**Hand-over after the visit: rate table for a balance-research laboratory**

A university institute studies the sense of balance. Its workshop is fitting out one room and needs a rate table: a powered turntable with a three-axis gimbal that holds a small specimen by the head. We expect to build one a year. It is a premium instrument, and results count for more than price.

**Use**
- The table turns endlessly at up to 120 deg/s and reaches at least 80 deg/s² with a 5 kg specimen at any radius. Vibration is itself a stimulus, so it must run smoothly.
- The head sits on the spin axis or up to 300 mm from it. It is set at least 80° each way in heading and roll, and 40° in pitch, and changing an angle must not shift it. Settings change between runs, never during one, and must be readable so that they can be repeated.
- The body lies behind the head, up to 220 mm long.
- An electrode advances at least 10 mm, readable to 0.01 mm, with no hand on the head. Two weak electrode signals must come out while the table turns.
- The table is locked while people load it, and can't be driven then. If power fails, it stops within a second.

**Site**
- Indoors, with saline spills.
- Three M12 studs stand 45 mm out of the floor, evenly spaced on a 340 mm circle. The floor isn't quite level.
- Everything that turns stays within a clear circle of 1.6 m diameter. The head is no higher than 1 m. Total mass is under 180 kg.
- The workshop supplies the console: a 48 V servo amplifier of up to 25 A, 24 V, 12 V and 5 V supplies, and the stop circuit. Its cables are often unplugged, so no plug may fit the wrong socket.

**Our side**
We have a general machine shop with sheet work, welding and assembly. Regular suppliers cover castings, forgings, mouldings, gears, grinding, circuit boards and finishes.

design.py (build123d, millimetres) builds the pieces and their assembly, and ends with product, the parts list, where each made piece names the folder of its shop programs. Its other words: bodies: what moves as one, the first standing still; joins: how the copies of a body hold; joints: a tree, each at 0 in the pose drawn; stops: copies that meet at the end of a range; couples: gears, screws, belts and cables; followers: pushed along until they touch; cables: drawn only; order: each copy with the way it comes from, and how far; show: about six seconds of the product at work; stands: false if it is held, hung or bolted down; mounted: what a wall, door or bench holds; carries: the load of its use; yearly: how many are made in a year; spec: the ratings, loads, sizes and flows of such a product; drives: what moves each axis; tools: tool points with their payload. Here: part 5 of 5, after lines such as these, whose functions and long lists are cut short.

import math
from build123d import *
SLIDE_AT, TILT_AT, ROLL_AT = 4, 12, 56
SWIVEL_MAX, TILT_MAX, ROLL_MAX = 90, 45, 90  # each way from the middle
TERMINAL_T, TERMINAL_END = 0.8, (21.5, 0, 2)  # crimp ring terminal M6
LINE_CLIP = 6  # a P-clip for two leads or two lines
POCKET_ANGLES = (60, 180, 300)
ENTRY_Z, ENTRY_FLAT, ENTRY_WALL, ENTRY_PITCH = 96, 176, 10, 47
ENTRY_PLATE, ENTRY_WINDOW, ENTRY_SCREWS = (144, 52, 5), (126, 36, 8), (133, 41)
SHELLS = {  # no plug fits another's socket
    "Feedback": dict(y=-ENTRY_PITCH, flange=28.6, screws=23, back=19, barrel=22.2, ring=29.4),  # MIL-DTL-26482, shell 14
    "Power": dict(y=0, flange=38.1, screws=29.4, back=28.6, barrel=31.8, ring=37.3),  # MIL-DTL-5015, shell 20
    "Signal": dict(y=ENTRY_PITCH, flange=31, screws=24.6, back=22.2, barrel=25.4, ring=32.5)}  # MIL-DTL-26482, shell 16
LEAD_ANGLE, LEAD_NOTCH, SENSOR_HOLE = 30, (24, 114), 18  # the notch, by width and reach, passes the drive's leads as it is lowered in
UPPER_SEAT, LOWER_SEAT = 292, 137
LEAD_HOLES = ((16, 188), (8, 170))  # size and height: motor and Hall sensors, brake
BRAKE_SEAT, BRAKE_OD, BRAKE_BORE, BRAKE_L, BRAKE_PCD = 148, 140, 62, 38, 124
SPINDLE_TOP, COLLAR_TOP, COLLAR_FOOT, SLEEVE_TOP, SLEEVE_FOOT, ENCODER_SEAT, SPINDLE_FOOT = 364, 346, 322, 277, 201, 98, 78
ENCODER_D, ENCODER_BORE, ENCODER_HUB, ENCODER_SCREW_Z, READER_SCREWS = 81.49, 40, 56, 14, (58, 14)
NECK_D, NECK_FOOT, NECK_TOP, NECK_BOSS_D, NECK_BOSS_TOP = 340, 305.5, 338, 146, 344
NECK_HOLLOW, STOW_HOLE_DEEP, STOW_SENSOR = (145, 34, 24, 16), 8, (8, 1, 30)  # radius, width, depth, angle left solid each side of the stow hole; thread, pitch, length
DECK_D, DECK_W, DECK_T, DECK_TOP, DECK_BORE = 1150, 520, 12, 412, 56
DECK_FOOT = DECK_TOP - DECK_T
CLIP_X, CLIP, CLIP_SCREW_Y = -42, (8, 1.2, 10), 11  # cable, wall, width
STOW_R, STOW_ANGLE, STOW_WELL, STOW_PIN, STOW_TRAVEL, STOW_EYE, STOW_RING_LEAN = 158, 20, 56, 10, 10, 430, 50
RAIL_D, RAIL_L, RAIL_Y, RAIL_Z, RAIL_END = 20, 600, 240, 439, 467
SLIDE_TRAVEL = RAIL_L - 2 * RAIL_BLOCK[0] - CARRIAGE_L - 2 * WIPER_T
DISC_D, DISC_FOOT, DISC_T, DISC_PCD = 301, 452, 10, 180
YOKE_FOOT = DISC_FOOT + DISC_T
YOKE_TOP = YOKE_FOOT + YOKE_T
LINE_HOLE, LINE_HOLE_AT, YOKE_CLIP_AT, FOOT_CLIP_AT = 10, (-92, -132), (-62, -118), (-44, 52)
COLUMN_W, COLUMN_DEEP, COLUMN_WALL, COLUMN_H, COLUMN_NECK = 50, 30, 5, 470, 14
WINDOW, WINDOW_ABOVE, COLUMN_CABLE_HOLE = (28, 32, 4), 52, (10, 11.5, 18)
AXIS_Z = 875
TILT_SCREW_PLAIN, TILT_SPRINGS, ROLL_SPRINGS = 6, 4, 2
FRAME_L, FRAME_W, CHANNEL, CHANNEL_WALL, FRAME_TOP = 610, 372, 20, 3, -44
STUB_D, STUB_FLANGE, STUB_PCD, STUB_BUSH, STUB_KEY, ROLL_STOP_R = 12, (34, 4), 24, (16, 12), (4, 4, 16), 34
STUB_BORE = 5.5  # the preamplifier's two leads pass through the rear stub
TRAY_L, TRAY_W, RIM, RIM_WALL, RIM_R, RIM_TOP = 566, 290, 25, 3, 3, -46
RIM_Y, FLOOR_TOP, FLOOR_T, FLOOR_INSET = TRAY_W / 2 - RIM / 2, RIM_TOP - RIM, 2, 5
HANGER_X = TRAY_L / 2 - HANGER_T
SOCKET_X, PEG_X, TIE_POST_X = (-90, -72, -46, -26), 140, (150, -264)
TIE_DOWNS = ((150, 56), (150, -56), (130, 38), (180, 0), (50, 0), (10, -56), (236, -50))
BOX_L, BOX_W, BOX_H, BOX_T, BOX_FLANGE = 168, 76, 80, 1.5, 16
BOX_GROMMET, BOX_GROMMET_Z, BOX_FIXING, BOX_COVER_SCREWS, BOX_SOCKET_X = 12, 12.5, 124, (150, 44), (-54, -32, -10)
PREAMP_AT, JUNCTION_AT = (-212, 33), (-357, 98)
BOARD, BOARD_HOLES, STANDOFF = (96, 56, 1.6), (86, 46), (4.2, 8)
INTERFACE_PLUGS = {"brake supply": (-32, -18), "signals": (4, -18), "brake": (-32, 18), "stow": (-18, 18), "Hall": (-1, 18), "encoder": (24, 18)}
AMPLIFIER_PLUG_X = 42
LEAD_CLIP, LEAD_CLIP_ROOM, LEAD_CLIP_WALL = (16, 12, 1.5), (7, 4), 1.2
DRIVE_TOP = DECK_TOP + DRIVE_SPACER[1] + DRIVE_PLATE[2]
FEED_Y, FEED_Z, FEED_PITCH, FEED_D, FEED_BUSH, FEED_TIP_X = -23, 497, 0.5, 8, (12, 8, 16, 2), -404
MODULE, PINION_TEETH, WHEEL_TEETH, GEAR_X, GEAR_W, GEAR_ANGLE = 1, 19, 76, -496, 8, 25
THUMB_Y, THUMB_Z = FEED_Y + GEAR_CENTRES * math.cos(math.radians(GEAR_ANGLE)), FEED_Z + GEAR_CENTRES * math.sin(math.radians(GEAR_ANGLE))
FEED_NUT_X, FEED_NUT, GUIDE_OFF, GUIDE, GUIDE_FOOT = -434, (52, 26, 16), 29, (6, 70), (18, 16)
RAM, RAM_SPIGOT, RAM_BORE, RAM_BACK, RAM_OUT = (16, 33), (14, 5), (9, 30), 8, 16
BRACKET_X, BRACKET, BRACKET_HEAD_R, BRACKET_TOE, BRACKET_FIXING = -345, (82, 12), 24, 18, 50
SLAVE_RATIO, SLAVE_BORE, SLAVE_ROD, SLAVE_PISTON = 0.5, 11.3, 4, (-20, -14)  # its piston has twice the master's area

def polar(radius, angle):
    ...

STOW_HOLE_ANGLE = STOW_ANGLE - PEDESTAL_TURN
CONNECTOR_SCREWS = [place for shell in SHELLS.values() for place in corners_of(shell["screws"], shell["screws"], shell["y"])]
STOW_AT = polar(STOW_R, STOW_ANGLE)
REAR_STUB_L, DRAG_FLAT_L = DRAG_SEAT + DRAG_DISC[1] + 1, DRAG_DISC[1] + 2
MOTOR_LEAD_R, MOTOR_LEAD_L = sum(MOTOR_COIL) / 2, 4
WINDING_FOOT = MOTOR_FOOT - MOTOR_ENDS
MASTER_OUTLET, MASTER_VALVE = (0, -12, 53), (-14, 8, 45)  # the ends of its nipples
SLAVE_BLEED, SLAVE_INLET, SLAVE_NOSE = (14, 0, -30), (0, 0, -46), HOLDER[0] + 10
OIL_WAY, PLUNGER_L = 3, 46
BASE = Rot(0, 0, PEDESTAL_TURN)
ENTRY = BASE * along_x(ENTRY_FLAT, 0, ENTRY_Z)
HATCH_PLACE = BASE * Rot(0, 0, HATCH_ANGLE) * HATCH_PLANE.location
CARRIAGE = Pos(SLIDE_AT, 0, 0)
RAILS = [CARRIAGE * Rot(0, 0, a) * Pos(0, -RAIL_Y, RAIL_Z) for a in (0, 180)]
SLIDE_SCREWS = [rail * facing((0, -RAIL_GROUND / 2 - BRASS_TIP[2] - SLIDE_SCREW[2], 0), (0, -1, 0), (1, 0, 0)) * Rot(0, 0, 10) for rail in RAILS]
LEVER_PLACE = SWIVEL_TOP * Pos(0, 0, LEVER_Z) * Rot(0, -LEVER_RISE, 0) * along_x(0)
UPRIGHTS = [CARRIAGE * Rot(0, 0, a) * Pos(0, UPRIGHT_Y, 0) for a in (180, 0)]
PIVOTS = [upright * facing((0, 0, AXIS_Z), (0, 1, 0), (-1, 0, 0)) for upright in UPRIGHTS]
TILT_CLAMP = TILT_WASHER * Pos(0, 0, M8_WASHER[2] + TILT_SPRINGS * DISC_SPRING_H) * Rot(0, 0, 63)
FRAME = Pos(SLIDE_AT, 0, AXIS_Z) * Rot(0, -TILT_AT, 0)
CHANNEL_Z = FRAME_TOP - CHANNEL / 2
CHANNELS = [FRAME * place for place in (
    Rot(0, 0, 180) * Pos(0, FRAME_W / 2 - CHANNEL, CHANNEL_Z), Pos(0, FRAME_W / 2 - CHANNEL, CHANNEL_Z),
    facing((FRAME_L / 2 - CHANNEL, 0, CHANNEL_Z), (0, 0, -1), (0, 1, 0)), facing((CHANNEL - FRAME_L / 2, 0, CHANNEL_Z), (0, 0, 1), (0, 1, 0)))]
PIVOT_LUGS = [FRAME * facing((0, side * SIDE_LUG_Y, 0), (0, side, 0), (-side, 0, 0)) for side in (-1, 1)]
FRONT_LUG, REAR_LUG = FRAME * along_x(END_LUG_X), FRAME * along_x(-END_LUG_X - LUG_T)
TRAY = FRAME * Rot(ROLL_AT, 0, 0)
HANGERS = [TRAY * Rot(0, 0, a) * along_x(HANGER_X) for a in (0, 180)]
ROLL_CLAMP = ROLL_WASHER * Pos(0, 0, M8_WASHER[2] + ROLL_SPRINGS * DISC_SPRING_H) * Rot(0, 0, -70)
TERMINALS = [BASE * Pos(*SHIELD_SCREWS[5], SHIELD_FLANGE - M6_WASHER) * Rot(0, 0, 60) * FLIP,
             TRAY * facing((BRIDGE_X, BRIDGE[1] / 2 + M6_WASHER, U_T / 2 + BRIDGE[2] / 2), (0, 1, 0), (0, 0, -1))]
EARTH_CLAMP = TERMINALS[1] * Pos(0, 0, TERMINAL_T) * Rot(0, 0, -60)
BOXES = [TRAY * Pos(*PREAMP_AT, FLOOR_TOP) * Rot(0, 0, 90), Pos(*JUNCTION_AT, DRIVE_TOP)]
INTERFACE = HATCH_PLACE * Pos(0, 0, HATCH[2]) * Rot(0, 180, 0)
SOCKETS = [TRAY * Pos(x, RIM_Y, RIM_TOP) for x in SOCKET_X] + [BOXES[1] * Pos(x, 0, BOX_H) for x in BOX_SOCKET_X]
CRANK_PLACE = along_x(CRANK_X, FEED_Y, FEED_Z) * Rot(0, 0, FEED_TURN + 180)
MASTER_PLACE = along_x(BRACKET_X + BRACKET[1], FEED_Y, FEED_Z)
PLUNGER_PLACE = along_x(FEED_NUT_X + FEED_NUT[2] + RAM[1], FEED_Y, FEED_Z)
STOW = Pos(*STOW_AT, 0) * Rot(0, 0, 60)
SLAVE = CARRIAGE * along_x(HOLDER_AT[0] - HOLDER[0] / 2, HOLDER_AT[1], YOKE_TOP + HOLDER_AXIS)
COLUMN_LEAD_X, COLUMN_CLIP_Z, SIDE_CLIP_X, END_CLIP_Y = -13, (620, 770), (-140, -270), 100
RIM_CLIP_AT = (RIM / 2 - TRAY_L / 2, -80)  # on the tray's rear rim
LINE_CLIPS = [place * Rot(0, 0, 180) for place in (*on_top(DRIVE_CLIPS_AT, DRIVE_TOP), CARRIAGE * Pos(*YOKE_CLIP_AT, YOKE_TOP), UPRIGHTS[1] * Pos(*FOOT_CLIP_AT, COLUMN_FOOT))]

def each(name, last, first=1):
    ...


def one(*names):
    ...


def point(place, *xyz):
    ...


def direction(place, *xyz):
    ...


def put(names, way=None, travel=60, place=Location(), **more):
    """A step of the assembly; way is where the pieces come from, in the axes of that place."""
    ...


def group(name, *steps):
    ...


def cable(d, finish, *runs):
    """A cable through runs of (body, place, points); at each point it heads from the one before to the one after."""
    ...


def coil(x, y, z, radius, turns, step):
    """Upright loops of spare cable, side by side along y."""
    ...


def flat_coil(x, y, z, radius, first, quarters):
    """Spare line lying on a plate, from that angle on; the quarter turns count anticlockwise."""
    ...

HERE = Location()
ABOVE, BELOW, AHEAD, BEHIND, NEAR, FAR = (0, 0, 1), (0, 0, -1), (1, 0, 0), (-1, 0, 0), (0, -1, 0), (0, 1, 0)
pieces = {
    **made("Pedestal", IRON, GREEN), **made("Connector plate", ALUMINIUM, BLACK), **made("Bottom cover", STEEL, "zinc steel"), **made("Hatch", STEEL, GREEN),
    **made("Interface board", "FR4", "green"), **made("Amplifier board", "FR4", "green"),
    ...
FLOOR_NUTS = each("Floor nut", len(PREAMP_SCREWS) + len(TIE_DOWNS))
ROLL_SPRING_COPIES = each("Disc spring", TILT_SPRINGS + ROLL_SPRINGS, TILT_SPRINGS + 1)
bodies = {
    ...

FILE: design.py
    "tray": [*one("Socket rim", "Post rim", "Tray floor", "Front stub", "Rear stub", "Thrust washer", "Friction washer", "Dial key", "Front dial", "Roll clamp nut", "Roll tommy bar", "Rear dial",
                  "Roll stop", "Peg", "Rim bush", "Preamp box", "Preamp cover", "Amplifier board", "Red plug", "Bridge", "Earth screw", "Earth tommy bar", "Head frame", "Nose bar", "Bite pin", "Specimen"),
             *each("End rim", 2), *each("Hanger", 2), *each("Stub screw", 6), *each("Tie post", 2), *each("Rim post screw", 3), *each("Tie-down screw", len(TIE_DOWNS)), *each("White socket", 2), *each("Red socket", 2),
             *each("Standoff", 8, 5), *each("Board screw", 8, 5), *each("Box screw", 2), *each("Box cover screw", 4), *each("Grommet", 2), *each("Bridge post", 2), *each("Post screw", 4),
             *each("Bridge screw", 4), *each("Ear bar", 2), *each("Brass rod", 2), *each("Rod knob", 2), *each("Holder set screw", 3),
             "Ring terminal-2", "Earth washer-2", *each("Crush sleeve", 3), *each("Box nut", 4), *FLOOR_NUTS, "Clamp washer-2", *ROLL_SPRING_COPIES,
             *one("Drag disc", "Nose clamp", "Electrode carrier", "Carrier washer", "Carrier screw"), *each("Nose clamp screw", 2), "Lead clip-8"],
    "stow pin": one("Stow pin", "Stow O-ring"),
    "pull ring": one("Pull ring"),
    "crank": one("Feed screw", "Crank", "Crank handle", "Crank set screw", "Feed dial", "Feed wave washer"),
    "thumb wheel": one("Thumb wheel"),
    "ram": one("Feed nut", "Ram"),
    "plunger": one("Master plunger"),
    "electrode rod": one("Slave piston"),
}


def joined(how, *pairs):
    """Pairs of a copy, or several, and the copy that they are joined to."""
    return [[a, b, how] for some, b in pairs for a in ([some] if isinstance(some, str) else some)]


joins = [
    # Bushes, seals, spring pins, standoffs and clinch nuts are sold over size or with a knurl, and drawn at their holes' size
    *joined("press", ("Upper cup-1", "Cartridge-1"), ("Lower cup-1", "End shield-1"), (["Upper cone-1", "Lower cone-1", "Hub dowel-1"], "Spindle-1"), ("Shaft seal-1", "Top cover-1"),
            ("Upper grease seal-1", "Cartridge-1"), ("Lower grease seal-1", "End shield-1"),
            ("Torque pin-1", "End shield-1"), (each("Deck dowel", 2), "Table hub-1"), (each("Standoff", 4), "Hatch-1"), (each("Standoff", 8, 5), "Preamp box-1"),
            (each("Standoff", 12, 9), "Junction box-1"), ("Feed bush-1", "Gear case-1"), (["Feed bush-2", "Guide rod-1"], "Case cover-1"), ("Guide collar-1", "Guide rod-1"), ("Crank handle-1", "Crank-1"), ("Ram-1", "Feed nut-1"),
            ("Case pin-1", "Gear case-1"), (["Swivel bush-1", "Swivel stop-1"], "Carriage plate-1"),
            *[([f"Brass tip-{k}", f"Slide tommy bar-{k}"], f"Slide clamp screw-{k}") for k in (1, 2)], (each("Foot dowel", 4), "Yoke base-1"),
            *[(f"Tilt bearing inner ring-{k}", f"Pivot pin-{k}") for k in (1, 2)], *[(f"Tilt bearing outer ring-{k}", f"Pivot lug-{k}") for k in (1, 2)],
            ("Clamp pad-1", "Column-1"), ("Tilt tommy bar-1", "Tilt clamp screw-1"), ("Roll bush-1", "Front lug-1"), ("Roll bush-2", "Rear lug-1"), ("Roll tommy bar-1", "Roll clamp nut-1"),
            ("Roll stop-1", "Hanger-2"), ("Earth tommy bar-1", "Earth screw-1"), ("Bite pin-1", "Nose bar-1"),
            (FLOOR_NUTS, "Tray floor-1"), (each("Box nut", 4), "Preamp box-1"), (each("Box nut", 8, 5), "Junction box-1")),
    *joined("press", ("Rim bush-1", "Socket rim-1"), ("Red plug-1", "White socket-1"), ("Yellow plug-1", "Box socket-1"), ("Blue plug-1", "Box socket-2"), ("Red plug-2", "Box socket-3")),
    # Retaining compound on the round seats, the clips' own adhesive, and epoxy on the rest
    *joined("glue", ("Motor stator-1", "Cartridge-1"), ("Motor rotor-1", "Rotor sleeve-1"), ("Slide rule-1", "Deck-1"),
            *[(f"Wiper-{k}", f"End plate-{k}") for k in range(1, 5)], ("Swivel scale-1", "Swivel disc-1"), ("Rear dial-1", "Hanger-2"),
            *zip(each("Packing", 4), ["Frame near side-1", "Frame far side-1", *each("Frame end", 2)]), (each("Lead clip", 7, 6), "Column-1"),
            (each("Lead clip", 2), "Column-2"), (each("Lead clip", 4, 3), "Frame far side-1"), ("Lead clip-5", "Frame end-2"), ("Lead clip-8", "End rim-2")),
    # TIG seams, stitched along the floor
    *joined("weld", *[([f"Column-{k}", f"Rib-{k}", *each("Gusset", 2 * k, 2 * k - 1)], f"Foot-{k}") for k in (1, 2)], *[(each("Gusset", 2 * k, 2 * k - 1), f"Column-{k}") for k in (1, 2)],
            (each("Frame end", 2), "Frame near side-1"), (each("Frame end", 2), "Frame far side-1"), (each("End rim", 2), "Socket rim-1"), (each("End rim", 2), "Post rim-1"),
            (["Socket rim-1", "Post rim-1", *each("End rim", 2)], "Tray floor-1"), ("Hanger-1", "End rim-1"), ("Hanger-2", "End rim-2")),
]

AXES_CROSS = [SLIDE_AT, 0, AXIS_Z]
joints = [
    {"name": "spin", "type": "hinge", "on": "base", "moves": "deck", "at": [0, 0, UPPER_SEAT], "axis": ABOVE},
    {"name": "slide", "type": "slide", "on": "deck", "moves": "carriage", "at": [SLIDE_AT, 0, RAIL_Z], "axis": AHEAD, "range": [-SLIDE_AT, SLIDE_TRAVEL - SLIDE_AT],
     "after": {"pull ring": -STOW_RING_LEAN}, "holds_by": ["Brass tip-1", "Rail-1"]},
    {"name": "swivel", "type": "hinge", "on": "carriage", "moves": "yoke", "at": [SLIDE_AT, 0, DISC_FOOT], "axis": ABOVE, "range": [-SWIVEL_MAX, SWIVEL_MAX], "holds_by": ["Thrust ring-1", "Swivel disc-1"]},
    {"name": "tilt", "type": "hinge", "on": "yoke", "moves": "frame", "at": AXES_CROSS, "axis": NEAR, "range": [-TILT_MAX - TILT_AT, TILT_MAX - TILT_AT], "holds_by": ["Clamp jaw-1", "Tilt wheel-1"]},
    {"name": "roll", "type": "hinge", "on": "frame", "moves": "tray", "at": AXES_CROSS, "axis": direction(FRAME, *AHEAD), "range": [-ROLL_MAX - ROLL_AT, ROLL_MAX - ROLL_AT],
     "holds_by": ["Friction washer-1", "Front lug-1"]},
    {"name": "stow", "type": "slide", "on": "deck", "moves": "stow pin", "at": [*STOW_AT, DECK_FOOT], "axis": BELOW, "range": [0, STOW_TRAVEL], "holds_by": ["Stow O-ring-1", "Stow bush-1"]},
    {"name": "pull ring", "type": "hinge", "on": "stow pin", "moves": "pull ring", "at": [*STOW_AT, STOW_EYE], "axis": direction(STOW, *AHEAD), "slack": True},
    {"name": "crank", "type": "hinge", "on": "deck", "moves": "crank", "at": [GEAR_X, FEED_Y, FEED_Z], "axis": BEHIND, "range": [-360 * RAM_BACK / FEED_PITCH, 360 * RAM_OUT / FEED_PITCH],
     "holds_by": ["Feed wave washer-1", "Feed washer-1"]},
    {"name": "thumb wheel", "type": "hinge", "on": "deck", "moves": "thumb wheel", "at": [GEAR_X, THUMB_Y, THUMB_Z], "axis": BEHIND},
    {"name": "feed", "type": "slide", "on": "deck", "moves": "ram", "at": [FEED_NUT_X, FEED_Y, FEED_Z], "axis": AHEAD, "range": [-RAM_BACK, RAM_OUT]},
    {"name": "plunger", "type": "slide", "on": "deck", "moves": "plunger", "at": [BRACKET_X, FEED_Y, FEED_Z], "axis": AHEAD, "range": [-RAM_BACK, RAM_OUT]},
    {"name": "electrode", "type": "slide", "on": "yoke", "moves": "electrode rod", "at": point(SLAVE, 0, 0, 0), "axis": AHEAD, "range": [-SLAVE_RATIO * RAM_BACK, SLAVE_RATIO * RAM_OUT]},
]
STOPS = {"slide": (["Wiper-1", "Rail block-3"], ["Wiper-2", "Rail block-1"]), "swivel": 2 * (["Swivel stop-1", "Swivel disc-1"],), "tilt": 2 * (["Tilt stop-1", "Tilt wheel-1"],),
         "roll": 2 * (["Roll stop-1", "Rear lug-1"],), "stow": (["Stow pin-1", "Stow set screw-1"], ["Stow pin-1", "Stow bush-1"]),
         "feed": (["Feed nut-1", "Guide collar-1"], ["Ram-1", "Master cylinder-1"]), "electrode": 2 * (["Slave piston-1", "Slave cylinder-1"],)}
stops = [{"joint": joint["name"], "at": end, "between": pair} for joint in joints if joint["name"] in STOPS for end, pair in zip(joint["range"], STOPS[joint["name"]])]


def pocket_steps(k, angle):
    """The nuts and the washer go in at the pocket's mouth and then down, the screw and the stud from below."""
    mouth = direction(BASE * Rot(0, 0, angle), 80, 0, 0)
    return [put(f"Levelling screw-{k}", BELOW), put(f"Levelling nut-{k}", path=[[0, 0, 22], mouth]), put(f"Anchor washer-{k}", path=[[0, 0, 10], mouth]),
            put(f"Anchor stud-{k}", BELOW), put(f"Anchor nut-{k}", path=[[0, 0, 20], mouth])]


def box_steps(name, k, place):
    """The first box is the preamplifier's, the second the junction box."""
    four = (4 * k + 4, 4 * k + 1)
    return [group(f"{name} base", put(f"{name} box-1"), put(each("Standoff", *four), BELOW, 20, place), put(each("Box nut", 4 * k, 4 * k - 3), path=[direction(place, 0, 0, -6), direction(place, 0, 90, 0)]),
                  put(f"Grommet-{2 * k - 1}", BEHIND, 20, place), put(f"Grommet-{2 * k}", AHEAD, 20, place)),
            put(f"@{name} base", ABOVE, 90, place), put(each("Box screw", 2 * k, 2 * k - 1), ABOVE, 90, place), put(f"Amplifier board-{k}", ABOVE, 90, place),
            put(each("Board screw", *four), ABOVE, 90, place)]


def upright_steps(k):
    side = UPRIGHTS[k - 1]
    return group(f"upright {k}", put(f"Foot-{k}"), put(f"Rib-{k}", ABOVE), put(f"Column-{k}", NEAR, 60, side), put(each("Gusset", 2 * k, 2 * k - 1), ABOVE, 480),
                 *([put(["Tilt stop-1", "Clamp pad-1"], NEAR, 20, side), put(one("Tilt stop nut", "Gusset screw"), FAR, 30, side), put(each("Lead clip", 7, 6), NEAR, 20, side)] if k == 1 else
                   [put(each("Lead clip", 2), FAR, 30, side), put("Line clip-4", ABOVE, 20), put("Line clip screw-4", ABOVE, 20)]))


def carriage_block_steps(k):
    rail, screw = RAILS[k - 1], SLIDE_SCREWS[k - 1]
    return [group(f"slide clamp {k}", put(f"Slide clamp screw-{k}"), put(f"Brass tip-{k}", BELOW, 20, screw), put(f"Slide tommy bar-{k}", AHEAD, 70, screw)),
            group(f"runner {k}", put(f"Carriage block-{k}"), put(f"Bush spacer-{k}", AHEAD, 110, rail),
                  *[step for end, way in ((2 * k - 1, BEHIND), (2 * k, AHEAD)) for step in (
                      put(f"Rail bush-{end}", way, 50, rail), put(f"End plate-{end}", way, 20, rail), put(each("End plate screw", 2 * end, 2 * end - 1), way, 20, rail), put(f"Wiper-{end}", way, 20, rail))],
                  put(f"@slide clamp {k}", ABOVE, 40, screw))]


def pivot_steps(k):
    lug = PIVOT_LUGS[k - 1]
    return [group(f"pivot {k}", put(f"Pivot pin-{k}"), put([f"Tilt bearing inner ring-{k}", f"Tilt bearing outer ring-{k}"], BELOW, 30, lug), put(f"Pivot circlip-{k}", BELOW, 20, lug)),
            group(f"pivot lug {k}", put(f"Pivot lug-{k}"), put(f"@pivot {k}", ABOVE, 40, lug), *([put("Tilt wheel-1", ABOVE, 80, lug), put(each("Wheel screw", 3), ABOVE, 40, lug)] if k == 1 else []))]


# Sharp edges are broken by hand before painting. Every fixing screw above the spindle gets medium threadlocker; the locknut is set to 1 N m of drag, and its tab then bent.
order = [
    put("Pedestal-1"),
    # The spin drive is built on the bench, with the spindle's collar clamped square to the cartridge's flange until the locknut is set.
    # The rotor goes in inside a 0.5 polyester sleeve, which keeps it off the stator and is drawn out once the sleeve nut is tight.
    group("spindle", put("Spindle-1"), put("Upper cone-1", BELOW, 260), put("Hub dowel-1", ABOVE, 30)),
    group("rotor", put("Rotor sleeve-1"), put("Motor rotor-1", BELOW, 100)),
    group("shield", put("End shield-1"), put("Lower cup-1", BELOW, 40), put("Lower grease seal-1", ABOVE, 20), put("Torque pin-1", BELOW, 30), put(["Brake body-1", "Brake disc-1"], ABOVE), put(each("Brake screw", 3), ABOVE)),
    group("drive", put("Cartridge-1"), put("Upper grease seal-1", ABOVE, 50), put("Upper cup-1", ABOVE, 40), put(one("Motor stator", "Motor windings", "Motor leads"), BELOW, 150), put("@spindle", ABOVE, 260),
          put("Spindle key-1", path=[[10, 0, 0], [0, 0, -190]]), put("@rotor", BELOW, 220), put("Sleeve nut-1", BELOW, 130), put("Spindle key-2", path=[[10, 0, 0], [0, 0, -120]]), put("@shield", BELOW, 130),
          put("Earth washer-1", BELOW, 30), put("Ring terminal-1", BELOW, 30), put(each("End shield screw", 6), BELOW, 40), put("Lower cone-1", BELOW, 80), put("Grease ring-1", BELOW), put("Tab washer-1", BELOW),
          put("Locknut-1", BELOW), put("Reader bracket-1", BELOW),
          put(each("Reader bracket screw", 2), BELOW, 40), put(["Encoder ring-1", "Encoder reader-1"], BELOW, 40), put("Encoder set screw-1", AHEAD, 20), put(each("Reader screw", 2), BELOW, 40),
          put(["Slip ring rotor-1", "Slip ring stator-1"], BELOW, 40), put("Slip ring set screw-1", NEAR, 20)),
    # It is lowered with its leads in the pedestal's notch
    put("@drive", ABOVE, 310), put(each("Cartridge screw", 6), ABOVE, 40),
    group("top cover", put("Top cover-1"), put("Shaft seal-1", ABOVE, 30), put("Stow sensor-1", BELOW, 40), put("Sensor nut-1", BELOW, 20)), put("@top cover", ABOVE), put(each("Top cover screw", 6), ABOVE, 40),
    group("connectors", put("Connector plate-1"), put([f"{name} connector-1" for name in SHELLS], ABOVE, 30, ENTRY), put(each("Connector screw", len(CONNECTOR_SCREWS)), ABOVE, 30, ENTRY)),
    put("@connectors", ABOVE, 40, ENTRY), put(each("Connector plate screw", 4), ABOVE, 40, ENTRY), put([f"{name} plug-1" for name in SHELLS], ABOVE, 30, ENTRY),
    group("hatch", put("Hatch-1"), put(each("Standoff", 4), BELOW, 20, INTERFACE), put("Interface board-1", ABOVE, 20, INTERFACE), put(each("Board screw", 4), ABOVE, 20, INTERFACE)),
    put("@hatch", ABOVE, 60, HATCH_PLACE), put(each("Hatch screw", 4), ABOVE, 40, HATCH_PLACE), put("Bottom cover-1", BELOW, 40), put(each("Bottom cover screw", 6), BELOW, 30),
    # The studs are set in the floor first and the pedestal is lowered over them; only what stands above the floor is drawn, and it is put in from below
    *[step for k, angle in enumerate(POCKET_ANGLES, 1) for step in pocket_steps(k, angle)],
    # Table and deck. The spring pins' holes are drilled through deck, ring and hub together once the screws are tight; each piece's own program makes them
    put("Table hub-1", ABOVE, 40), put(each("Hub screw", 6), ABOVE), put("Spindle gland-1", ABOVE, 30), put("Table ring-1", ABOVE), put("Deck-1", ABOVE), put(each("Deck screw", 6), ABOVE), put(each("Deck dowel", 2), ABOVE),
    group("stow pin", put("Stow pin-1"), put("Stow O-ring-1", BELOW, 70), put("Pull ring-1", in_place="opened")),
    group("stow", put("Stow bush-1"), put("@stow pin", ABOVE, 90), put("Stow set screw-1", AHEAD, 20, STOW)), put("@stow", ABOVE, 90), put(["Slide rule-1", "Cable clip-1"], ABOVE, 20), put("Cable clip screw-1", ABOVE, 20),
    # The carriage is threaded on the rails, and these are screwed to the deck
    *carriage_block_steps(1), *carriage_block_steps(2),
    group("swivel plate", put("Yoke base-1"), put("Swivel disc-1", BELOW, 30), put(each("Disc screw", 6), BELOW, 30), put("Swivel scale-1", BELOW, 40), put("Slave holder-1", ABOVE, 30),
          put(each("Holder screw", 2), BELOW, 40), put(one("Slave cylinder", "Slave piston"), BEHIND, 40), put("Slave cap-1", AHEAD, 20),
          put("Line clip-3", ABOVE, 20), put("Line clip screw-3", ABOVE, 20)),
    group("slide", put("Carriage plate-1"), put("Swivel bush-1", BELOW, 30), put("Swivel stop-1", ABOVE, 20), put("Index block-1", AHEAD, 20), put(each("Index screw", 2), AHEAD, 30),
          put(["@runner 1"], BELOW, 40), put(["@runner 2"], BELOW, 40), put(each("Carriage screw", 6), ABOVE, 40), put("Swivel pin-1", BELOW), put("Swivel key-1", AHEAD, 20), put("Thrust ring-1", ABOVE, 40),
          put(each("Rail", 2), AHEAD, 240), put(each("Rail block", 2), AHEAD, 80), put(each("Rail block", 4, 3), BEHIND, 80), put(each("Rail set screw", 4), ABOVE, 20)),
    put("@slide", ABOVE), put(each("Rail block screw", 8), BELOW, 40),
    put("@swivel plate", ABOVE), put("Swivel washer-1", ABOVE, 20),
    put("Swivel clamp screw-1", ABOVE, 40), put("Swivel lever-1", ABOVE, 40, LEVER_PLACE), put("Lever set screw-1", ABOVE, 20),
    # The tray is welded, fitted out and hung in its lugs
    group("head holder", put("Head frame-1"), group("nose", put("Nose bar-1"), put("Bite pin-1", AHEAD, 30, TRAY)), put("@nose", ABOVE, 30, TRAY), put(each("Brass rod", 2), AHEAD, 110, TRAY),
          put(each("Rod knob", 2), AHEAD, 40, TRAY), put("Specimen-1", AHEAD, 70, TRAY), put("Ear bar-1", NEAR, 70, TRAY), put("Ear bar-2", FAR, 70, TRAY), put(each("Holder set screw", 3), ABOVE, 20, TRAY),
          put("Nose clamp-1", ABOVE, 20, TRAY), put(each("Nose clamp screw", 2), ABOVE, 20, TRAY), put("Bridge-1", ABOVE, 20, TRAY),
          put(each("Bridge screw", 4, 3), ABOVE, 40, TRAY), group("earth", put("Earth screw-1"), put("Earth tommy bar-1", AHEAD, 80, EARTH_CLAMP)),
          put("Earth washer-2", FAR, 20, TRAY), put("Ring terminal-2", FAR, 20, TRAY), put("@earth", FAR, 20, TRAY)),
    group("front lug", put("Front lug-1"), put("Roll bush-1", ABOVE, 30, FRONT_LUG)), group("rear lug", put("Rear lug-1"), put("Roll bush-2", ABOVE, 30, REAR_LUG)),
    group("roll clamp", put("Roll clamp nut-1"), put("Roll tommy bar-1", AHEAD, 80, ROLL_CLAMP)),

    group("tray", put("Tray floor-1"), put(["Socket rim-1", "Post rim-1"], ABOVE, 40, TRAY), put(each("End rim", 2), ABOVE, 40, TRAY), put(each("Hanger", 2), ABOVE, 40, TRAY),
          put("Front stub-1", BEHIND, 80, TRAY), put("Rear stub-1", AHEAD, 40, TRAY), put(each("Stub screw", 3), BEHIND, 20, TRAY), put(each("Stub screw", 6, 4), AHEAD, 20, TRAY),
          put("Roll stop-1", BEHIND, 20, TRAY), put("Rear dial-1", BEHIND, 30, TRAY), put("@rear lug", BEHIND, 30, TRAY),
          *[put(name, BEHIND, 40, TRAY) for name in one("Drag disc", "Drag spacer", "Roll drag knob")],
          put("Thrust washer-1", AHEAD, 70, TRAY), put("@front lug", AHEAD, 70, TRAY), put("Dial key-1", AHEAD, 20, HANGERS[0]), put("Friction washer-1", AHEAD, 50, TRAY),
          put("Front dial-1", AHEAD, 50, TRAY), *[put(name, AHEAD, 30, TRAY) for name in ("Clamp washer-2", *ROLL_SPRING_COPIES, "@roll clamp")],
          put(FLOOR_NUTS, BELOW, 10, TRAY), put(each("Crush sleeve", 3), ABOVE, 30, TRAY),
          put([*each("Tie-down screw", len(TIE_DOWNS)), *each("Tie post", 2), "Peg-1", *each("White socket", 2), *each("Red socket", 2)], ABOVE, 30, TRAY), put("Red plug-1", ABOVE, 30, TRAY),
          put(each("Rim post screw", 3), BELOW, 50, TRAY), put("Rim bush-1", NEAR, 10, TRAY), put("Lead clip-8", ABOVE, 20, TRAY),
          *box_steps("Preamp", 1, BOXES[0]), put("Preamp cover-1", ABOVE, 90, TRAY), put(each("Box cover screw", 4), ABOVE, 20, TRAY),
          put(each("Bridge post", 2), ABOVE, 40, TRAY), put(each("Post screw", 4), BELOW, 30, TRAY), put("@head holder", ABOVE, 40, TRAY), put(each("Bridge screw", 2), ABOVE, 40, TRAY),
          *[put(name, ABOVE, 30, TRAY) for name in one("Electrode carrier", "Carrier washer", "Carrier screw")]),
    # The frame takes the tray, the uprights take the frame, and all goes on the base
    *pivot_steps(1), *pivot_steps(2), upright_steps(1), upright_steps(2),
    group("tilt clamp", put("Tilt clamp screw-1"), put("Tilt tommy bar-1", AHEAD, 70, TILT_CLAMP),
          *[put(name, BELOW, 30, TILT_CLAMP) for name in (*each("Disc spring", TILT_SPRINGS)[::-1], "Clamp washer-1")]),
    # The frame is tacked round the bare tray on shims. Its lug holes are drilled after welding, to suit tray and lugs, and carried through the packings; each piece's own program makes them
    group("gimbal", put("Frame far side-1"), put(each("Frame end", 2), NEAR, 40), put("Frame near side-1", NEAR, 40),
          *[put(f"Packing-{k}", FAR, 30, place) for k, place in enumerate(CHANNELS, 1)], put(each("Lead clip", 4, 3), FAR, 30), put("Lead clip-5", BEHIND, 30, FRAME),
          put("@tray", ABOVE, 200, FRAME), put("@pivot lug 1", NEAR, 40), put("@pivot lug 2", FAR, 40),
          put(each("Lug screw", 8), BELOW, 40, FRAME), put("@upright 1", NEAR, 70), put("@upright 2", FAR, 70),
          *[put(name, ABOVE, 50, PIVOTS[k - 1]) for k in (1, 2) for name in (f"Pivot block-{k}", f"Pivot nut-{k}")], put("Clamp jaw-1", BELOW, 40), put("@tilt clamp", NEAR, 40)),
    # The uprights stand where their bearings put them, and the dowels' holes are reamed through feet and base together; each piece's own program makes them
    put("@gimbal", ABOVE, 80), put(each("Foot dowel", 4), ABOVE, 40), put(each("Foot screw", 4), ABOVE, 40),
    # The microdrive and the junction box
    group("case cover", put("Case cover-1"), put("Feed bush-2", BEHIND, 20), put("Guide rod-1", AHEAD, 20), put("Guide collar-1", AHEAD, 70)),
    group("ram", put("Feed nut-1"), put("Ram-1", AHEAD, 20)), group("crank", put("Crank-1"), put("Crank handle-1", BEHIND, 20)),
    group("gear case", put("Gear case-1"), put("Feed bush-1", AHEAD), put("Thumb wheel-1", path=[[0, 0, -24], [60, 0, 0]]), put("Thumb wheel axle-1", AHEAD), put("Feed screw-1", AHEAD, 80),
          put("@case cover", AHEAD, 80), put(each("Case cover screw", 4), AHEAD, 20), put("@ram", AHEAD, 50), put("Case pin-1", ABOVE, 20),
          *[put(name, BEHIND, 20) for name in (*one("Feed washer", "Feed wave washer", "Feed dial"), "@crank")], put("Crank set screw-1", BEHIND, 20, CRANK_PLACE)),
    group("junction cover", put("Junction cover-1"), put(each("Box socket", 3), ABOVE, 30), put(each("Box socket nut", 3), BELOW, 20)),
    group("microdrive", put("Drive plate-1"), put("Feed scale-1", ABOVE, 30), put(each("Feed scale screw", 2), ABOVE, 30), put("@gear case", ABOVE, 30), put("Cylinder bracket-1", ABOVE, 30), put(each("Case screw", 2) + each("Bracket screw", 2), BELOW, 30),
          put(["Master cylinder-1", "Master plunger-1"], AHEAD, 80), *box_steps("Junction", 2, BOXES[1]), put("@junction cover", ABOVE, 90), put(each("Box cover screw", 8, 5), ABOVE, 20),
          put(["Yellow plug-1", "Blue plug-1", "Red plug-2", *each("Line clip", 2)], ABOVE, 30), put(each("Line clip screw", 2), ABOVE, 20)),
    put(each("Drive spacer", 4), ABOVE, 20), put("@microdrive", ABOVE, 30), put(each("Drive plate washer", 4), BELOW, 20), put(each("Drive plate screw", 4), BELOW, 50),
]

# Electrics. The console (48 V 1.2 kW supply with fuse, servo amplifier, speed monitor, contactor, stop button, 24 V, 12 V and 5 V supplies) stands apart and is left out.
# The deck has no guard, so nobody is in the room while it spins: the stop button, a switch on the room's door, the stow sensor and the speed monitor each drop the contactor,
# which cuts the motor's 48 V and the brake's 24 V, so that the brake's springs stop and hold the deck. The monitor trips at 150 deg/s, or if Hall sensors and encoder disagree.
#   Power connector: 48 V from the servo amplifier to the motor's three phases, 8.5 A rated (22 N m) and limited to 23 A (60 N m); 24 V 0.85 A for the brake; earth to the end shield.
#   Feedback connector: 5 V 0.2 A for the Hall sensors, the encoder and the stow sensor, and their signals. The servo takes position and rate from the encoder.
#   Signal connector: 12 V 0.1 A for both amplifier boards, the deck's earth and the electrode signals, through the slip ring (24 ways of 2 A).
# On the interface board a diode and a 47 V zener take the brake's current down in milliseconds. The sockets on the tray (two electrodes, reference, earth) feed the preamplifier;
# its signal lead ends in three plugs, whose sockets feed the line amplifier in the junction box. The boards' plugs and the crimps are not drawn
LEAD, SHEATH, TUBE = "black rubber", "#8a8f99 plastic", "#cdd0ee plastic"
ENTRY_INSIDE, ENTRY_OUTSIDE = ENTRY_FLAT + ENTRY_PLATE[2] - 10, ENTRY_FLAT + ENTRY_PLATE[2] + 54
BOARD_TOP = STANDOFF[1] + BOARD[2] + 5
(_, MOTOR_HOLE), (_, BRAKE_HOLE) = LEAD_HOLES
CLIPPED = LEAD_CLIP[2] + LEAD_CLIP_ROOM[1] / 2
IN_COLUMN, IN_SIDE, IN_END = COLUMN_WALL + CLIPPED, FRAME_W / 2 - CHANNEL + CHANNEL_WALL + CLIPPED, CHANNEL - FRAME_L / 2 - CHANNEL_WALL - CLIPPED
BREAKOUT = (-476, 110, 462)
IN_CLIP = LINE_CLIP / 2 + CLIP[1]


def connector(k, off=0):
    """From the back of a connector into the pedestal."""
    return "base", BASE, [(x, k * ENTRY_PITCH + off, ENTRY_Z) for x in (ENTRY_INSIDE, ENTRY_INSIDE - 12)]


def plug(k):
    return "base", BASE, [(x, k * ENTRY_PITCH, ENTRY_Z) for x in (ENTRY_OUTSIDE, ENTRY_OUTSIDE + 12)]


def round_spindle(*stations):
    """In the pedestal, by radius, angle and height."""
    return "base", BASE, [(*polar(radius, angle), z) for radius, angle, z in stations]


def terminal(k, lead):
    return ("base", "tray")[k], TERMINALS[k], [(TERMINAL_END[0] + x, *TERMINAL_END[1:]) for x in (lead, 0)]


def interface(name):
    return "base", INTERFACE, [(*INTERFACE_PLUGS[name], BOARD_TOP + above) for above in (18, 0)]


def grommet(k, side, off=0):
    """From a box's board out through the grommet at that end."""
    return ("tray", "deck")[k], BOXES[k], [(side * AMPLIFIER_PLUG_X, off, BOARD_TOP), (side * 66, off, BOX_GROMMET_Z), (side * (BOX_L / 2 + 8), off, BOX_GROMMET_Z)]


def backward(run):
    return *run[:2], run[2][::-1]


def clipped(body, k, off):
    """Through a line clip, toward +x."""
    return body, LINE_CLIPS[k], [(x, -off, IN_CLIP) for x in (12, 0, -12)]


def oil_line(start, off, *end):
    """From the master by a coil that pays out for slide and swivel, under the yoke's sweep and up through its base, to a coil that reaches the carrier."""
    side, (x, y) = math.copysign(1, off), LINE_HOLE_AT
    return cable(3, TUBE, *start, clipped("deck", 0, off),
                 ("deck", HERE, [*flat_coil(-226, 40 * side, DRIVE_TOP + 2, 32, -90 * side, 12 * int(side)), (-192, 2 * off - 6, 452), (-160, 2 * off - 66, 450)]),
                 ("yoke", CARRIAGE, [(x - 26, y + 8 + off, 454), (x - 8, y + off, 456), (x, y + off, YOKE_FOOT + 3), (x, y + off, YOKE_TOP), (x + 6, y + 5 + off, YOKE_TOP + 10)]), clipped("yoke", 2, off),
                 ("yoke", CARRIAGE, flat_coil(-40, -76, YOKE_TOP + 2, 32 - off, -90, 10)), *end)


def tray_lead(start, off, spare, loop):
    """From the junction box by a coil of slack up the far column, along the frame, through the rear stub and round a spare loop into the preamplifier."""
    in_bore, (clip_x, clip_y) = math.copysign(STUB_BORE / 4, off), RIM_CLIP_AT
    mouth, flange = -HANGER_X - REAR_STUB_L, STUB_FLANGE[1] - HANGER_X
    return cable(2.5, LEAD, start, ("deck", HERE, [(-450, 102 + off, 530), (-407, 98 + 4 * off, 556), (-362, 98 + 6 * off, 566), (-318, 116, 548 + 2 * off), (-274, 132 + off, 532), (-265, 132 + off, 490), (-268, 128 + off, 456)]),
                 clipped("deck", 1, off), ("deck", HERE, spare),
                 ("yoke", UPRIGHTS[1], [(-88, 66 + 2 * off, 496)]), clipped("yoke", 3, off),
                 ("yoke", UPRIGHTS[1], [(-18 - off, 46 + off, 504), (COLUMN_LEAD_X + off, 26, 545), *[(COLUMN_LEAD_X + off, IN_COLUMN, z) for z in (590, *COLUMN_CLIP_Z, 795)],
                                        (-17 + off, 30, 836), (-20 + off, 38, 875), (-12 + off, 28, 914), (-6 + off, 4, AXIS_Z + WINDOW_ABOVE), (-20 + off, -12, 932), (-52 + off, -12, 905)]),
                 ("frame", FRAME, [(-66, FRAME_W / 2 + 7 + off, -20), *[(x, y, CHANNEL_Z + off) for x, y in (
                     (-88, FRAME_W / 2 + 3), *[(x, IN_SIDE) for x in (-118, *SIDE_CLIP_X, -292)], (-311, IN_SIDE - 6), (-304, 146), *[(IN_END, END_CLIP_Y + y) for y in (22, 0, -20)], (-304, 62))],
                     # Along the roll axis, clear of the gap between tray and frame
                     (-316, 46, -38 + off), (-322, 30, -15 + off), (-324, 12, -3 + off), (-320, 4, in_bore), *[(mouth + x, 0, in_bore) for x in (-4, 4)]]),
                 ("tray", TRAY, [*[(flange + x, 0, in_bore) for x in (-4, 4)], (-258, -4, in_bore), (-254, -13, -2 + off), (-257 + off, -32, -12 + off), (-266 + off, -52, -33),
                                 *[(clip_x + off, clip_y + y, RIM_TOP + CLIPPED) for y in (12, 0, -12)], (-268 + off, -103, -34), (-264 + off, -108, -10),
                                 *loop, (-232, -122 + off, -22), (PREAMP_AT[0] - off, -88, -48)]), backward(grommet(0, -1, off)))


cables = [
    # To the console
    cable(7, LEAD, plug(-1), ("base", BASE, [(290, -44, 76), (328, -40, 44)]), ("base", HERE, [(-345, -165, 3.5), (-359, -239, 3.5), (-403, -311, 3.5), (-469, -362, 3.5)])),
    cable(12, LEAD, plug(0), ("base", BASE, [(290, -6, 72), (330, -14, 34)]), ("base", HERE, [(-326, -190, 6), (-343, -250, 6), (-389, -323, 6), (-457, -375, 6)])),
    cable(12, SHEATH, plug(1), ("base", BASE, [(284, 44, 70), (312, 40, 34)]), ("base", HERE, [(-263, -235, 6), (-267, -325, 6), (-253, -445, 6), (-251, -547, 6)])),
    # In the pedestal: motor, earth, brake, Hall sensors, stow sensor, encoder, signals and slip ring
    cable(6.5, "orange plastic", connector(0), round_spindle((136, 4, 120), (128, 14, 165), (108, LEAD_ANGLE - 4, MOTOR_HOLE - 1), (92, LEAD_ANGLE - 2, MOTOR_HOLE), (80, LEAD_ANGLE - 2, MOTOR_HOLE + 1),
                                                             (MOTOR_LEAD_R, LEAD_ANGLE - 5, WINDING_FOOT - MOTOR_LEAD_L - 3))),
    cable(3, "green plastic", connector(0, 6), ("base", BASE, [(138, 6, 104), (122, 6, 116), (103, 2, 125)]), terminal(0, 15)),
    cable(4, LEAD, connector(0, -6), round_spindle((138, -8, 82), (120, -35, 72), (118, -60, 66), (120, -90, 66)), interface("brake supply")),
    cable(4, LEAD, backward(interface("brake")), round_spindle((120, -96, 108), (116, -60, 140), (110, -20, 156), (110, 10, 164), (104, LEAD_ANGLE - 4, BRAKE_HOLE),
                                                               *[(radius, LEAD_ANGLE, BRAKE_HOLE) for radius in (90, 80, BRAKE_OD / 2)])),
    cable(3, SHEATH, backward(interface("Hall")), round_spindle((114, -112, 122), (106, -80, 170), (104, -30, 196), (106, 10, 200), (104, LEAD_ANGLE, MOTOR_HOLE + 6),
                                                                *[(radius, LEAD_ANGLE + 3, MOTOR_HOLE + 3) for radius in (92, 81)], *[(74, LEAD_ANGLE + angle, MOTOR_HOLE + 3) for angle in (12, 35, 65, 95, 125, 155)],
                                                                (70, LEAD_ANGLE + 172, MOTOR_HOLE + 3), (MOTOR_LEAD_R, LEAD_ANGLE + 180, WINDING_FOOT - 2.5))),
    cable(3, SHEATH, backward(interface("stow")), round_spindle((118, -112, 124), (128, -130, 175), (144, -170, 230), *[(STOW_R, STOW_HOLE_ANGLE, z) for z in (280, NECK_TOP - STOW_HOLE_DEEP - STOW_SENSOR[2])])),
    cable(4, SHEATH, backward(interface("encoder")), round_spindle((114, -128, 96), (98, -100, 86), (96, -60, 86), (102, -22, 90), (92, -3, ENCODER_SEAT - 5), (ENCODER_D / 2 + 29.5, 0, ENCODER_SEAT - 5))),
    cable(7, SHEATH, connector(-1), round_spindle((132, -22, 78), (112, -40, 56), (104, -64, 50), (102, -90, 52), (114, -114, 62)), interface("signals")),
    cable(8, SHEATH, connector(1), ("base", BASE, [(120, 52, 84), (70, 64, 56), (30, 44, 40), (16, 23, 40)])),
    # From the slip ring up the spindle and under the carriage to the junction box
    cable(8, LEAD, ("deck", HERE, [(0, 0, SPINDLE_FOOT - 2), (0, 0, SPINDLE_TOP), (0, 0, DECK_FOOT - 8), (-8, 0, DECK_TOP - 2), *[(CLIP_X + x, 0, DECK_TOP + CLIP[0] / 2 + CLIP[1]) for x in (14, 0, -14)],
                                   (-90, 26, DECK_TOP + 5), (-124, 68, DECK_TOP + 6), (-166, 94, 436), (-210, 98, 451)]), backward(grommet(1, 1))),
    # Supply and signal of the preamplifier
    tray_lead(("deck", BOXES[1], [*grommet(1, -1)[2], (-113, 2, 22), (-119, 2, 52)]), -1.5, [(-226, 144, 450), (-244, 166, 440), *coil(-226, 180, DECK_TOP + 2, 31, 4, 6), (-190, 232, 440), (-140, 268, 480)],
              [(-264, -113, 16), (-262, -122, 35), (-260, -133, 45), (-259, -145, 41), (-258, -149, 27), (-254, -140, 0), (-245, -131, -15)]),
    tray_lead(("deck", HERE, [BREAKOUT, (-484, 114, 446), (-500, 112, 458), (-490, 106, 496)]), 1.5, [(-226, 138, 460), (-232, 166, 512), (-226, 212, 512), (-214, 236, 470), *coil(-185, 240, DECK_TOP + 30, 34, 4, 4), (-140, 272, 470)],
              [(-262, -119, 6), (-263, -141, 15), (-262, -170, 15), (-261, -188, 9), (-260, -198, -1), (-258, -194, -13), (-255, -181, -15), (-250, -160, -8), (-242, -140, -10)]),
    # The signal lead's three ends, and their sockets' leads in the junction box
    *[cable(3, LEAD, ("deck", socket, [(0, 0, 38), (0, 0, 46)]), ("deck", HERE, [(-430 + 10 * k, 100, 572 - 4 * k), (-458 - 2 * k, 104, 534), (-470 - 3 * k, 108, 490), BREAKOUT])) for k, socket in enumerate(SOCKETS[4:])],
    *[cable(1.5, SHEATH, ("deck", socket, [(0, 0, -14), (0, 0, -24)]), ("deck", BOXES[1], [(-AMPLIFIER_PLUG_X, 4 * k - 4, BOARD_TOP + above) for above in (16, 0)])) for k, socket in enumerate(SOCKETS[4:])],
    # The earth lead of the head holder, and the sockets' leads inside the rim
    cable(3, "red plastic", ("tray", SOCKETS[0], [(0, 0, 38), (0, 0, 46), (-7, -7, 63), (-21, -11, 60), (-25, -12, 36), (-21, -20, 18)]), terminal(1, 12)),
    *[cable(1.5, SHEATH, ("tray", TRAY, [(x, RIM_Y, RIM_TOP - 14), (x - 3, RIM_Y + 2, RIM_TOP - 18), (x - 12, RIM_Y + 6.5, RIM_TOP - 18 + k), (-150, RIM_Y + 6.5, RIM_TOP - 15 + k),
                                         (PREAMP_AT[0] + 12, RIM_Y + 3, RIM_TOP - 14 + k)]),
            ("tray", BOXES[0], [(BOX_L / 2 + 6, 0, BOX_GROMMET_Z - 1.5 + k), (66, 0, BOX_GROMMET_Z - 1.5 + k), (AMPLIFIER_PLUG_X, 4 * k - 6, BOARD_TOP)])) for k, x in enumerate(SOCKET_X)],
    # The microdrive's pressure line, drawn as its oil runs from plunger to piston, and its filling line
    oil_line([("plunger", PLUNGER_PLACE, [(0, 0, PLUNGER_L)]), ("deck", MASTER_PLACE, [(0, 0, z) for z in (20, 44, 50)] + [(0, -3, MASTER_OUTLET[2]), MASTER_OUTLET]),
              ("deck", HERE, [(-281, -25, 468), (-292, -40, 452), (-308, -30, 444), (-302, -7, 444)])], -1.5,
             ("yoke", HERE, [(-70, -20, 488), (-98, 60, 488), (-85, 120, 490), (-40, 148, 494)]), ("yoke", SLAVE, [(2, -1, -72), SLAVE_INLET, (0, 0, -34)]), ("electrode rod", SLAVE, [(0, 0, SLAVE_PISTON[0])])),
    oil_line([("deck", MASTER_PLACE, [MASTER_VALVE]), ("deck", HERE, [(-289, -30, 518), (-290, -10, 528), (-290, 12, 526), (-290, 32, 508), (-292, 42, 478), (-302, 36, 452), (-302, 10, 444)])], 1.5,
             ("yoke", HERE, [(-56, -60, 494), (-10, -56, 514), (36, -54, 537), (58, -50, 559), (76, -46, 590), (77, -46, 608), (68, -50, 619), (60, -56, 607), (56, -58, 577), (60, -54, 539), (64, -34, 506),
                             (72, -12, 487), (76, 14, 480), (84, 66, 480), (98, 102, 480), (112, 128, 480), (108, 164, 481), (80, 180, 490)]), ("yoke", SLAVE, [(SLAVE_BLEED[0] + 14, *SLAVE_BLEED[1:]), SLAVE_BLEED])),
]

product = {
    "name": "Rate table with a three-axis specimen gimbal",
    "yearly": 1,
    "pieces": pieces,
    "bodies": bodies,
    "joins": joins,
    "joints": joints,
    "stops": stops,
    "couples": [{"follows": "thumb wheel", "drive": "crank", "ratio": -PINION_TEETH / WHEEL_TEETH, "between": ["Thumb wheel-1", "Feed screw-1"]},
                {"follows": "feed", "drive": "crank", "ratio": FEED_PITCH / 360, "between": ["Feed nut-1", "Feed screw-1"]},
                {"follows": "electrode", "drive": "plunger", "ratio": SLAVE_RATIO, "cable": True}],  # through the oil in the pressure line
    "followers": [{"joint": "plunger", "between": ["Master plunger-1", "Ram-1"], "toward": -1}],
    "drives": [{"joint": "spin", "by": ["Motor stator-1", "Motor rotor-1"], "rated": 22, "peak": 60, "speed": 120, "brake": True}],
    "tools": [{"on": "Tray floor-1", "at": AXES_CROSS, "payload_kg": 5}],
    "cables": cables,
    "order": order,
    "carries": [{"on": ["Tray floor-1"], "newtons": 50}],
    "stands": False,
    "mounted": ["Pedestal-1", *each("Anchor stud", 3)],
    "show": [{"move": {"roll": -ROLL_AT, "tilt": -TILT_AT, "pull ring": -STOW_RING_LEAN}, "seconds": 1}, {"move": {"slide": 240, "swivel": 60}, "seconds": 1.2},
             {"move": {"tilt": -TILT_AT - 30, "roll": -ROLL_AT - 45, "crank": 720}, "seconds": 1}, {"move": {"spin": 360}, "seconds": 3, "steady": True},
             {"move": {"slide": 0, "swivel": 0, "tilt": 0, "roll": 0, "crank": 0}, "seconds": 1.3}],
    "spec": {"grams": 136000, "volts": 48, "watts": 300},
}
